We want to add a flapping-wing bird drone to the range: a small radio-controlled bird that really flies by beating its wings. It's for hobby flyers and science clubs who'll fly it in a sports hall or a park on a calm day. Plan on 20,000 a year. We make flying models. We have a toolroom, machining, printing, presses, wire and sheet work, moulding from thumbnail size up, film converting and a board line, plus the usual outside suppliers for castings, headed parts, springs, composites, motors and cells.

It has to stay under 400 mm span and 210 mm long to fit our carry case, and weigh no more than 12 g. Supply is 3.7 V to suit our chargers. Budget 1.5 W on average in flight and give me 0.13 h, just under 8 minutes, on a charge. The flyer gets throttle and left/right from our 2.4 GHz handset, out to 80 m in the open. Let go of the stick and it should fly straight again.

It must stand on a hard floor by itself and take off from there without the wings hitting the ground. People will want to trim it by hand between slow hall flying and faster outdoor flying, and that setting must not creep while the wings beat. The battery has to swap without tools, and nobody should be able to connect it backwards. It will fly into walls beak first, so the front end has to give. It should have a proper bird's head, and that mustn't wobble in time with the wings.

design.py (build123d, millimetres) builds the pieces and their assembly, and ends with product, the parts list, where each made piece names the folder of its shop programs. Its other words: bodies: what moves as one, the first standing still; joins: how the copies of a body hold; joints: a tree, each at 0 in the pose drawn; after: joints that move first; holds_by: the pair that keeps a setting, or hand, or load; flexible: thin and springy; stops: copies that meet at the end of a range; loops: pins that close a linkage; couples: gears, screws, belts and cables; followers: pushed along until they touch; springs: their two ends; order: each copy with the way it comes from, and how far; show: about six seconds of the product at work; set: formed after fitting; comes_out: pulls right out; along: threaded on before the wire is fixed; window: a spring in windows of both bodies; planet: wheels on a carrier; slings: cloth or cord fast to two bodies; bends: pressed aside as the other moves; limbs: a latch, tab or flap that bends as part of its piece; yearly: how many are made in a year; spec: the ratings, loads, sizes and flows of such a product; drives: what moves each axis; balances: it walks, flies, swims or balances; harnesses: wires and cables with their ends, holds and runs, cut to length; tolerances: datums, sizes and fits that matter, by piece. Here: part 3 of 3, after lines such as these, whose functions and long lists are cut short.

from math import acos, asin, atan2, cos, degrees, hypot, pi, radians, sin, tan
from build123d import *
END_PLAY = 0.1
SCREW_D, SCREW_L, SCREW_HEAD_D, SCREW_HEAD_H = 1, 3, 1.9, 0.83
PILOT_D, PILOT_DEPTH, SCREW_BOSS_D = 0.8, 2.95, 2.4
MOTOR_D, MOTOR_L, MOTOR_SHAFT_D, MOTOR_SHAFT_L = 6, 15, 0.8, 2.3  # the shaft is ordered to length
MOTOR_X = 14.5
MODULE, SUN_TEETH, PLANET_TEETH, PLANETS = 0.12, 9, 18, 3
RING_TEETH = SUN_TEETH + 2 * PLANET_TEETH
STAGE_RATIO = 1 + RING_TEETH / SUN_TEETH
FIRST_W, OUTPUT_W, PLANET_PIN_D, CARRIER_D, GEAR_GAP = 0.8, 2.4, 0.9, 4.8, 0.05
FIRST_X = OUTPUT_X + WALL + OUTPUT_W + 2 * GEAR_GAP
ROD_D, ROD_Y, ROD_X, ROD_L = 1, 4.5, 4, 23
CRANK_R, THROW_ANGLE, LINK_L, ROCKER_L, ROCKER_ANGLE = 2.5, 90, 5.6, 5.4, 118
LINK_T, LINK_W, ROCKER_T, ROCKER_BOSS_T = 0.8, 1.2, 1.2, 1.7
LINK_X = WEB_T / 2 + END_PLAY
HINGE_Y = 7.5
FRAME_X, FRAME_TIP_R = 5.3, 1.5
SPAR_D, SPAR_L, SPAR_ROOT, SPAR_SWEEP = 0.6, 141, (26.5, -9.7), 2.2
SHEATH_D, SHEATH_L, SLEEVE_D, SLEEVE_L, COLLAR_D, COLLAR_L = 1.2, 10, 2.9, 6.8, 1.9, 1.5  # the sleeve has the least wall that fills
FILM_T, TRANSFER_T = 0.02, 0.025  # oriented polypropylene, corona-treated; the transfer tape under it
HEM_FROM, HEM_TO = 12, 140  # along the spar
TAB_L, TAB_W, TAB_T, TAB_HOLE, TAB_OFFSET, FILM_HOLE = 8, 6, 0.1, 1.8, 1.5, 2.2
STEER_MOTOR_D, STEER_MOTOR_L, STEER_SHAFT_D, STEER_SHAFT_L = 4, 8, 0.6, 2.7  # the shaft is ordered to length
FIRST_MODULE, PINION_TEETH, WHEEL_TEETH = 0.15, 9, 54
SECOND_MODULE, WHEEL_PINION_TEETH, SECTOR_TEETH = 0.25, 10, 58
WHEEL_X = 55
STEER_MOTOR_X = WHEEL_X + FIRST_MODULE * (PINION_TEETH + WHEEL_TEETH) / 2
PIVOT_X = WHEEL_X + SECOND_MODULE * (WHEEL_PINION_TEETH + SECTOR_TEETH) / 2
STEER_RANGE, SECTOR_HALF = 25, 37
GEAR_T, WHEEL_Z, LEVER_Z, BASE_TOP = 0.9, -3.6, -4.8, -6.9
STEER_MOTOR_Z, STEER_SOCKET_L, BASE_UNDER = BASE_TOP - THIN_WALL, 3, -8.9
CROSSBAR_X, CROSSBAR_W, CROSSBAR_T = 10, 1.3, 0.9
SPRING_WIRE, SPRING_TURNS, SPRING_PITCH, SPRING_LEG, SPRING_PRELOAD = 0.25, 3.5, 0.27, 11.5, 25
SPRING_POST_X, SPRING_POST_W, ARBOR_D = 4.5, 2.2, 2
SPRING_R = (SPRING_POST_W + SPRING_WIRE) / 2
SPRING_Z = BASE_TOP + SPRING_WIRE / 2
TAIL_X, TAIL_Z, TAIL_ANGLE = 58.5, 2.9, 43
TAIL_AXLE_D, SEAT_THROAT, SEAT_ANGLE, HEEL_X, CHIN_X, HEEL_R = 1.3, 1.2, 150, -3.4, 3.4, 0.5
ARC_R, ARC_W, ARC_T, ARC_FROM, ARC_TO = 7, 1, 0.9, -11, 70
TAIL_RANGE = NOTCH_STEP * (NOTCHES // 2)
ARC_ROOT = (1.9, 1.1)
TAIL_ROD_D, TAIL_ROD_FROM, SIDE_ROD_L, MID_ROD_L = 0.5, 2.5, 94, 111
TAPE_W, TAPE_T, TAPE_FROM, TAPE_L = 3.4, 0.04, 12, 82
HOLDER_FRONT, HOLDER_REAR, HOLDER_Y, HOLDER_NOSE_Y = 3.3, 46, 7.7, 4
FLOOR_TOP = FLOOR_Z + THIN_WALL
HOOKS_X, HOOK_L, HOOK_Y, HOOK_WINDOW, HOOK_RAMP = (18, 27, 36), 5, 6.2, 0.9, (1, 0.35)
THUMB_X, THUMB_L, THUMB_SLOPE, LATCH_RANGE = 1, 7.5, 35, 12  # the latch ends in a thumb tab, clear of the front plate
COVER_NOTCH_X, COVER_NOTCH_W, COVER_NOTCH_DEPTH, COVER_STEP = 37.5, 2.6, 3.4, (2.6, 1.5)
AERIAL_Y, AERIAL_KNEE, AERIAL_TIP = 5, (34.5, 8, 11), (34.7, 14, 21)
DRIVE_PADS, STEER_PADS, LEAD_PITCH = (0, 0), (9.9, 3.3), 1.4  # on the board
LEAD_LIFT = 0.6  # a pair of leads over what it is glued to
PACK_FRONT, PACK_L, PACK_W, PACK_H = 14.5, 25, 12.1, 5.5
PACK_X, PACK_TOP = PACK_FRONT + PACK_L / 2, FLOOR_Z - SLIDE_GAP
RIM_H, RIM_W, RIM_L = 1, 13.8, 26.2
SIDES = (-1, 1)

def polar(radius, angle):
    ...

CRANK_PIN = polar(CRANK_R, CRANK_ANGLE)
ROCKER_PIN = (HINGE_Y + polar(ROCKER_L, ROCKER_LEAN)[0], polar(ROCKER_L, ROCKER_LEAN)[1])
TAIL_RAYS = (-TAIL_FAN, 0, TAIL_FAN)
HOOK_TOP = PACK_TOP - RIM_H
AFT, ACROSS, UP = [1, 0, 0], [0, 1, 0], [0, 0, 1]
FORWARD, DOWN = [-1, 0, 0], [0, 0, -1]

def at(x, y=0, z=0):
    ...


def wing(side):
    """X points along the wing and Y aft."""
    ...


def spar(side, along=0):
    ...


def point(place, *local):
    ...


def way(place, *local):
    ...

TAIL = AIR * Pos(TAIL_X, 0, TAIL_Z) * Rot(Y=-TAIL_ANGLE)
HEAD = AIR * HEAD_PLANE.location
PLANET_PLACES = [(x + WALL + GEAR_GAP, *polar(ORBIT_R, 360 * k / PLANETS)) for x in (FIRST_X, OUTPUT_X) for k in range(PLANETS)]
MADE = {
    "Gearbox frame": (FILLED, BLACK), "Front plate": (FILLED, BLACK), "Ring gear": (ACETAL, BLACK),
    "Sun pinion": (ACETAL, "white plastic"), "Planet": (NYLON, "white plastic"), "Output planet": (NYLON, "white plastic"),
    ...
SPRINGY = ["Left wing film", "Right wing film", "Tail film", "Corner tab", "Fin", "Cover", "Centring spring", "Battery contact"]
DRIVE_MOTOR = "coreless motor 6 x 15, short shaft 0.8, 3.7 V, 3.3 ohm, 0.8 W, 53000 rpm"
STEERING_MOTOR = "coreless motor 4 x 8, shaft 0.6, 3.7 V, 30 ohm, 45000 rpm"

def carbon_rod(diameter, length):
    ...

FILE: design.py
def transfer_tape(cut, grams):
    return {"bought": f"self-adhesive acrylic transfer tape {TRANSFER_T} thick, {cut}", "material": "acrylic adhesive", "finish": "clear", "grams": grams, "flexible": True}


def copies(piece, *numbers):
    return [f"{piece}-{n}" for n in numbers]


def put(names, source=None, travel=10, **more):
    return {"put": [names] if isinstance(names, str) else names, **({"from": source, "travel": travel} if source else {}), **more}


def hinge(name, on, moves, place, axis, **more):
    return {"name": name, "type": "hinge", "on": on, "moves": moves, "at": place, "axis": axis, **more}


WINGS = [("left", -1, 1), ("right", 1, 2)]  # name, side, number of its copies
TAIL_RODS, TAPES = ["Tail side rod-1", "Tail middle rod-1", "Tail side rod-2"], copies("Rod tape", 1, 2, 3)


def wing_joins(name, n):
    film = f"{name.title()} wing film-1"
    taped = {f"Spar tape-{n}": f"Spar-{n}", f"Shoulder tape-{n}": f"Shoulder-{n}", f"Tab tape-{n}": f"Corner tab-{n}"}
    return [[f"Link pin-{n}", f"Wing base-{n}", "stake"], [f"Shoulder-{n}", f"Wing base-{n}", "press"],
            [f"Spar-{n}", f"Sheath-{n}", "glue"], *[[collar, f"Sheath-{n}", "glue"] for collar in copies("Collar", 2 * n - 1, 2 * n)],
            *[[tape, face, "glue"] for tape, seat in taped.items() for face in (seat, film)],
            [f"Corner tab-{n}", "Steering lever-1", "snap"]]  # buttoned over the ball, and free to swivel on its neck


def wing_steps(name, side, n):
    inward, top, under = way(spar(side), 0, 0, -1), way(wing(side), 0, 0, -side), way(wing(side), 0, 0, side)
    return [{"group": f"{name} wing", "steps": [
                put(f"Spar-{n}"), put(f"Sheath-{n}", inward, 12), put(f"Collar-{2 * n}", inward, 12), put(f"Shoulder-{n}", inward, 12),
                put(f"Collar-{2 * n - 1}", path=[way(spar(side), 0, 0, -COLLAR_L - END_PLAY / 2), way(spar(side), -10, 0, 0)]),
                put(f"Spar tape-{n}", way(spar(side), -1, 0, 0)), put(f"Shoulder tape-{n}", top), put(f"{name.title()} wing film-1", top),
                put(f"Tab tape-{n}", under), put(f"Corner tab-{n}", under)]},
            put(f"@{name} wing", way(wing(side), 1, 0, 0), 15)]


PLANET_SPIN = -RING_TEETH / PLANET_TEETH
FLAP_HZ = 17.5
RUNNING_BORES = {"Planet": [[0, 0, FIRST_W / 2]], "Output planet": [[0, 0, OUTPUT_W / 2]], "Link": [[LINK_L, 0, LINK_T / 2]], "Wing base": [[0, 0, 0]]}

product = {
    "name": "Flapping wing bird drone",
    "yearly": 20000,
    "pieces": {
        **{name: {"folder": name.lower().replace(" ", "_"), "material": material, "finish": finish, **({"flexible": True} if name in SPRINGY else {}),
                  **({"set": True} if name == "Link pin" else {})}
           for name, (material, finish) in MADE.items()},
        "Drive motor": {"bought": DRIVE_MOTOR, "material": "steel, nickel plated", "finish": "nickel", "grams": 1.6},
        "Drive rotor": {"bought": DRIVE_MOTOR, "material": "stainless steel", "finish": "steel", "grams": 0.06},
        "Steering motor": {"bought": STEERING_MOTOR, "material": "steel, nickel plated", "finish": "nickel", "grams": 0.42},
        "Steering rotor": {"bought": STEERING_MOTOR, "material": "stainless steel", "finish": "steel", "grams": 0.02},
        "Cell": {"bought": "lithium polymer pouch cell 381021, 3.7 V, 58 mAh, 20 C, with protection circuit and thermistor, solder tabs",
                 "material": "foil pouch, lithium polymer", "finish": "silver foil", "grams": 1.6},
        "Rod tape": {"bought": f"clear polyester self-adhesive tape 4 x {TAPE_L}", "material": "PET", "finish": "clear", "grams": 0.018, "flexible": True},
        "Screw": {"bought": f"TAPPING {SCREW_D}x{SCREW_L}", "finish": "blackened steel"},
        "Flange screw": {"bought": f"flanged pan head screw for plastics {SCREW_D} x {SCREW_L}", "material": "steel", "finish": "blackened steel", "grams": 0.034,
                         "threads": [{"male": True, "d": SCREW_D, "pitch": -0.4, "from": [0, 0, 0], "to": [0, 0, -SCREW_L]}]},
        "Spar tape": transfer_tape(f"4.5 x {HEM_TO - HEM_FROM}", 0.012), "Shoulder tape": transfer_tape("kiss-cut to the ledge", 0.001),
        "Tab tape": transfer_tape(f"{TAB_W} x {TAB_L}", 0.001),
        "Spine rod": carbon_rod(ROD_D, ROD_L), "Spar": carbon_rod(SPAR_D, SPAR_L),
        "Tail side rod": carbon_rod(TAIL_ROD_D, SIDE_ROD_L), "Tail middle rod": carbon_rod(TAIL_ROD_D, MID_ROD_L),
    },
    "bodies": {
        "airframe": ["Gearbox frame-1"],
        "drive rotor": ["Drive rotor-1", "Sun pinion-1"],
        "first carrier": ["First carrier-1"],
        **{f"planet {n}": [f"Planet-{n}"] for n in range(1, PLANETS + 1)},
        **{f"planet {n + PLANETS}": [f"Output planet-{n}"] for n in range(1, PLANETS + 1)},
        "crank": ["Output carrier-1", "Crank-1", "Crank web-1", "Crank cheek-1"],
        **{f"{name} link": [f"Link-{n}"] for name, side, n in WINGS},
        **{f"{name} wing": [f"Wing base-{n}", f"Link pin-{n}", f"Shoulder-{n}", f"Shoulder tape-{n}", f"{name.title()} wing film-1", f"Tab tape-{n}", f"Corner tab-{n}"]
           for name, side, n in WINGS},
        **{f"{name} spar": [f"Spar-{n}", f"Spar tape-{n}", f"Sheath-{n}", *copies("Collar", 2 * n - 1, 2 * n)] for name, side, n in WINGS},
        "steering rotor": ["Steering rotor-1", "Steering pinion-1"],
        "reduction gear": ["Reduction gear-1"],
        "steering lever": ["Steering lever-1", "Fin wire-1", "Fin-1"],
        "tail": ["Tail root-1", *TAIL_RODS, "Tail film-1", *TAPES],
        "battery pack": ["Battery carrier-1", "Cell-1", "Contact board-1"],
    },
    "joins": [
        # The ring gear's two fits only centre it: the rods take its torque, and frame and motor shut it in
        ["Ring gear-1", "Gearbox frame-1", "press"], ["Drive motor-1", "Ring gear-1", "press"], ["Sun pinion-1", "Drive rotor-1", "press"],
        *[[rod, seat, "glue"] for rod in copies("Spine rod", 1, 2) for seat in ("Gearbox frame-1", "Motor cradle-1")],
        ["Drive motor-1", "Motor cradle-1", "glue"], ["Heat sink-1", "Drive motor-1", "glue"],
        ["Crank-1", "Output carrier-1", "press"], ["Crank web-1", "Crank-1", "press"], ["Crank cheek-1", "Crank web-1", "press"],
        ["Front plate-1", "Gearbox frame-1", "glue"],
        *[[pin, "Gearbox frame-1", "press"] for pin in copies("Hinge pin", 1, 2)],
        *[join for name, side, n in WINGS for join in wing_joins(name, n)],
        ["Steering bracket-1", "Spine-1", "glue"],
        *[[pin, "Steering base-1", "press"] for pin in copies("Steering pin", 1, 2)], ["Steering pin-1", "Spine-1", "press"], ["Steering pin-2", "Steering bracket-1", "press"],
        ["Steering motor-1", "Steering base-1", "glue"], ["Steering pinion-1", "Steering rotor-1", "press"],
        ["Fin wire-1", "Steering lever-1", "press"], ["Fin-1", "Fin wire-1", "glue"],
        *[[*pair, "glue"] for rod, tape in zip(TAIL_RODS, TAPES) for pair in ((rod, "Tail root-1"), (tape, rod), (tape, "Tail film-1"))],
        *[[name, "Battery holder-1", "glue"] for name in ("Main board-1", "Cover-1", "Cover-2")],  # dabs that peel off for repair
        *[[contact, "Main board-1", "solder"] for contact in copies("Battery contact", 1, 2)],
        *[[wire, "Battery holder-1", "glue"] for wire in ("Left leg-1", "Right leg-1", "Tail skid-1")],
        *[[name, "Head shell-1", "glue"] for name in ("Head frame-1", "Eye-1", "Eye-2")],
        *[[name, "Head frame-1", "glue"] for name in ("Beak-1", "Left head wire-1", "Right head wire-1")],
        ["Cell-1", "Contact board-1", "solder"], ["Cell-1", "Battery carrier-1", "glue"], ["Contact board-1", "Battery carrier-1", "glue"],
    ],
    "joints": [
        hinge("flap", "airframe", "crank", at(FRAME_X), AFT),
        hinge("first stage", "airframe", "first carrier", at(FIRST_X), AFT),
        hinge("drive motor", "airframe", "drive rotor", at(MOTOR_X), AFT),
        *[hinge(f"planet {n}", "first carrier" if n <= PLANETS else "crank", f"planet {n}", at(*place), AFT) for n, place in enumerate(PLANET_PLACES, 1)],
        *[hinge(f"{name} link", "crank", f"{name} link", at(side * (LINK_X + LINK_T / 2), side * CRANK_PIN[0], CRANK_PIN[1]), AFT) for name, side, n in WINGS],
        *[hinge(f"{name} wing", "airframe", f"{name} wing", at(0, side * HINGE_Y), [side, 0, 0], range=[-1, 56]) for name, side, n in WINGS],
        *[hinge(f"{name} swivel", f"{name} wing", f"{name} spar", point(spar(side), 0, 0, SHEATH_L / 2), way(spar(side), 0, 0, 1), range=[-15, 15], holds_by="load")
          for name, side, n in WINGS],  # no stop ends a swivel: the film's pull does
        hinge("steer", "airframe", "steering lever", at(PIVOT_X, 0, WHEEL_Z), UP, range=[-STEER_RANGE, STEER_RANGE]),
        hinge("reduction gear", "airframe", "reduction gear", at(WHEEL_X, 0, WHEEL_Z), UP),
        hinge("steering motor", "airframe", "steering rotor", at(STEER_MOTOR_X, 0, STEER_MOTOR_Z), UP),
        hinge("tail", "airframe", "tail", at(TAIL_X, 0, TAIL_Z), [0, -1, 0], range=[-TAIL_RANGE, TAIL_RANGE], holds_by=["Notched arc-1", "Tail root-1"]),
        {"name": "battery", "type": "slide", "on": "airframe", "moves": "battery pack", "at": at(PACK_X, 0, HOOK_TOP), "axis": FORWARD, "range": [0, 26],
         "comes_out": True, "after": {"latch": LATCH_RANGE}, "holds_by": ["Battery carrier-1", "Battery holder-1"]},
    ],
    "limbs": [
        {"name": "latch", "of": "Battery carrier-1", "box": [[-PACK_X - THUMB_L, -HOOK_Y, -2 * PACK_H], [-RIM_L / 2 - END_PLAY, HOOK_Y, RIM_H]],
         "at": at(PACK_X - RIM_L / 2, 0, HOOK_TOP + RIM_H / 2), "axis": [0, -1, 0], "range": [0, LATCH_RANGE]},
        {"name": "detent", "of": "Notched arc-1", "box": [[*ARC_ROOT, -ARC_T], [ARC_R + 1, ARC_R + 1, ARC_T]],
         "at": at(TAIL_X + ARC_R - ARC_W / 2, 0, TAIL_Z + ARC_ROOT[1]), "axis": [0, -1, 0], "range": [0, 12]},
    ],
    "followers": [{"joint": "detent", "between": ["detent", "Tail root-1"], "toward": -1}],
    "stops": [*[{"joint": "steer", "at": side * STEER_RANGE, "between": ["Steering lever-1", "Steering bracket-1"]} for side in SIDES],
              *[{"joint": "tail", "at": side * TAIL_RANGE, "between": ["Tail root-1", seat]} for side, seat in zip(SIDES, ("Steering bracket-1", "Spine-1"))],
              {"joint": "battery", "at": 0, "between": ["Battery carrier-1", "Battery holder-1"]}],
    "loops": [{"between": [f"{name} link", f"{name} wing"], "at": at(side * (LINK_X + LINK_T / 2), side * ROCKER_PIN[0], ROCKER_PIN[1]), "axis": AFT} for name, side, n in WINGS],
    "couples": [
        *[{"follows": f"planet {n + PLANETS}", "drive": "flap", "ratio": PLANET_SPIN, "between": [f"Output planet-{n}", "Ring gear-1"], "planet": True} for n in range(1, PLANETS + 1)],
        {"follows": "first stage", "drive": "flap", "ratio": STAGE_RATIO, "between": ["First carrier-1", "Output planet-1"], "planet": True},
        *[{"follows": f"planet {n}", "drive": "first stage", "ratio": PLANET_SPIN, "between": [f"Planet-{n}", "Ring gear-1"], "planet": True} for n in range(1, PLANETS + 1)],
        {"follows": "drive motor", "drive": "first stage", "ratio": STAGE_RATIO, "between": ["Sun pinion-1", "Planet-1"], "planet": True},
        {"follows": "reduction gear", "drive": "steer", "ratio": -SECTOR_TEETH / WHEEL_PINION_TEETH, "between": ["Reduction gear-1", "Steering lever-1"]},
        {"follows": "steering motor", "drive": "reduction gear", "ratio": -WHEEL_TEETH / PINION_TEETH, "between": ["Steering pinion-1", "Reduction gear-1"]},
    ],
    "slings": [*[[f"{name.title()} wing film-1", f"{name} wing", f"{name} spar"] for name, side, n in WINGS],
               *[[f"Corner tab-{n}", f"{name} wing", "steering lever"] for name, side, n in WINGS]],
    "springs": [{"copy": "Centring spring-1", "from": ["airframe", at(PIVOT_X + SPRING_POST_X, SPRING_R, SPRING_Z)],
                 "to": ["steering lever", at(PIVOT_X + CROSSBAR_X, -SPRING_R, SPRING_Z + SPRING_TURNS * SPRING_PITCH)], "window": True}],
    "bends": [[contact, "Contact board-1"] for contact in copies("Battery contact", 1, 2)],

    # Supply rails
    #   VBAT, 3.7 V, 1.25 A at most: cell, contact board, two contacts, J1. Sliding the pack in switches the bird on.
    #     Drive motor, 0.4 A (1.1 A stalled): MOSFET Q1, J2, drive leads.
    #     Steering motor, 0.12 A stalled: bridge of Q2 to Q5, J3, steering leads.
    #   +3V0, 20 mA: regulator U4; feeds the radio controller U1 (aerial on J4) and the inertial sensor U2 (I2C, on the board).
    "harnesses": [
        {"name": "Drive leads", "after": "Screw-2",  # pulled through the board, soldered and trimmed from below
         "ends": {"motor": {"on": "Drive motor-1", "by": "lead", "at": at(MOTOR_X + MOTOR_L, 0, -LEAD_PITCH), "out": AFT, "row": [0, -1, 0], "pitch": LEAD_PITCH},
                  "board": {"board": "Main board-1", "ref": "J2"}},
         "runs": [["motor", 4.9, "board"]],
         "wires": [["VBAT", "motor.1", "board.1", "AWG32 red", 0.4], ["FLAP", "motor.2", "board.2", "AWG32 blue", 0.4]]},
        {"name": "Steering leads", "after": "Screw-2",
         "ends": {"motor": {"on": "Steering motor-1", "by": "lead", "at": at(STEER_MOTOR_X - 0.8, 0, STEER_MOTOR_Z - STEER_MOTOR_L), "out": [-1, 0, -0.5], "row": [0, -1, 0], "pitch": LEAD_PITCH},
                  "board": {"board": "Main board-1", "ref": "J3", "out": AFT}},
         "holds": {"base": {"by": "glue", "on": "Steering base-1", "at": at(WHEEL_X, SCREW_BOSS_D / 2 + LEAD_LIFT, BASE_UNDER + 0.3), "along": [-1, 0, 1]},
                   "floor": {"by": "glue", "on": "Battery holder-1", "at": at(HOLDER_REAR - 0.3, STEER_PADS[1], FLOOR_TOP + LEAD_LIFT + 0.5), "along": FORWARD}},
         "runs": [["motor", 11, "base", 11, "floor", 2.5, "board"]],
         "wires": [["STEER_1", "motor.1", "board.1", "AWG36 black", 0.12], ["STEER_2", "motor.2", "board.2", "AWG36 white", 0.12]]},
        {"name": "Aerial", "after": "Battery contact-2",  # a quarter wave at 2.4 GHz
         "ends": {"board": {"board": "Main board-1", "ref": "J4"},
                  "tip": {"by": "open", "at": at(*AERIAL_TIP), "out": list(Vector(AERIAL_KNEE) - Vector(AERIAL_TIP))}},
         "runs": [["board", 30, at(COVER_NOTCH_X, AERIAL_Y, -1), at(*AERIAL_KNEE), "tip"]],
         "wires": [["AERIAL", "board.1", "tip.1", "AWG30 black", 0.01]]},
    ],
    # Flap: at 37,800 rpm the motor gives 0.21 mN m, or 5.4 at the crank through 36 to 1 at 70%; its rotor is the flywheel.
    # Steer: the centring spring takes 0.5 mN m to leave the middle and 1.0 at full lock.
    "drives": [
        {"joint": "flap", "by": ["Drive motor-1", "Drive rotor-1"], "rated": 0.005, "peak": 0.015, "speed": 360 * FLAP_HZ},
        {"joint": "steer", "by": ["Steering motor-1", "Steering rotor-1"], "rated": 0.0012, "peak": 0.002, "speed": 330},  # held stalled against the spring
    ],
    "balances": True,
    "order": [
        put("Gearbox frame-1"), put("Output carrier-1", AFT), put("Crank-1", FORWARD),
        {"group": "right rocker", "steps": [put("Wing base-2"), put("Link-2", FORWARD), put("Link pin-2", FORWARD)]}, put("@right rocker", FORWARD),
        put("Crank web-1", FORWARD),
        {"group": "left rocker", "steps": [put("Wing base-1"), put("Link-1", AFT), put("Link pin-1", AFT)]}, put("@left rocker", FORWARD),
        put("Crank cheek-1", FORWARD), put("Front plate-1", FORWARD), put(copies("Hinge pin", 1, 2), FORWARD, 12),
        put(copies("Output planet", 1, 2, 3), AFT), put("First carrier-1", AFT),
        put(copies("Planet", 1, 2, 3), AFT), put("Ring gear-1", AFT, 15),  # the gears are stacked in the open, each on its pin, before the barrel goes over them
        {"group": "motor", "steps": [put(["Drive motor-1", "Drive rotor-1"]), put("Sun pinion-1", FORWARD)]}, put("@motor", AFT),
        put(copies("Spine rod", 1, 2), AFT, 30), put("Motor cradle-1", AFT), put("Heat sink-1", DOWN),
        put("Spine-1", AFT), put("Screw-3", UP),
        {"group": "bracket", "steps": [put("Steering bracket-1"), put("Notched arc-1", FORWARD, 12)]}, put("@bracket", AFT),
        {"group": "steering unit", "steps": [
            put("Steering base-1"), put(copies("Steering pin", 1, 2), UP), put(["Steering motor-1", "Steering rotor-1"], DOWN), put("Steering pinion-1", UP),
            put("Centring spring-1", UP), put("Steering lever-1", UP), put("Reduction gear-1", UP)]},
        put("@steering unit", DOWN, 15),
        {"group": "board", "steps": [put("Main board-1"), put(copies("Battery contact", 1, 2), UP)]},
        {"group": "holder", "steps": [put("Battery holder-1"), put("@board", UP), put(["Left leg-1", "Right leg-1"], UP)]},
        put("@holder", DOWN, 15), put(copies("Screw", 1, 2, 4), DOWN), put("Tail skid-1", DOWN),
        put("Cover-1", [0, -1, 0]), put("Cover-2", ACROSS),
        {"group": "head", "steps": [
            put("Head shell-1"), put("Head frame-1", way(HEAD, 0, 0, 1), 20), put("Beak-1", way(HEAD, 0, 0, 1)), put("Eye-1", [0, -1, 0]), put("Eye-2", ACROSS),
            put(["Left head wire-1", "Right head wire-1"], way(HEAD, 0, 0, -1))]},
        put("@head", UP), put(copies("Flange screw", 1, 2), UP),
        *[step for name, side, n in WINGS for step in wing_steps(name, side, n)],
        {"group": "fin", "steps": [put("Fin wire-1"), put("Fin-1", [0, -1, 0])]}, put("@fin", UP),
        {"group": "tail", "steps": [
            put("Tail root-1"), *[put(rod, way(TAIL, *polar(1, angle))) for rod, angle in zip(TAIL_RODS, TAIL_RAYS)],
            put("Tail film-1", way(TAIL, 0, 0, 1)), put(TAPES, way(TAIL, 0, 0, -1))]},
        put("@tail", turn={"at": at(TAIL_X, 0, TAIL_Z), "axis": [0, -1, 0], "angle": TAIL_RANGE}, path=[way(Rot(Y=-SEAT_ANGLE), 6, 0, 0), [0, 0, 10]]),
        {"group": "cell", "steps": [put("Contact board-1"), put("Cell-1", DOWN)]},
        {"group": "pack", "steps": [put("Battery carrier-1"), put("@cell", UP)]}, put("@pack", FORWARD, 45),
    ],
    "show": [
        {"move": {"flap": 720}, "seconds": 1.6, "steady": True},
        {"move": {"flap": 1080, "steer": STEER_RANGE}, "seconds": 0.8, "steady": True},
        {"move": {"flap": 1800, "steer": -STEER_RANGE}, "seconds": 1.6, "steady": True},
        {"move": {"flap": 2250, "steer": 0}, "seconds": 1, "steady": True},
        {"move": {"tail": -TAIL_RANGE}, "seconds": 1},
    ],
    "tolerances": {piece: {"features": [{"at": place, "size": [0, 0.06]} for place in bores]} for piece, bores in RUNNING_BORES.items()},
    "spec": {"grams": 11, "volts": 3.7, "watts": 1.5, "run_hours": 0.13},
}
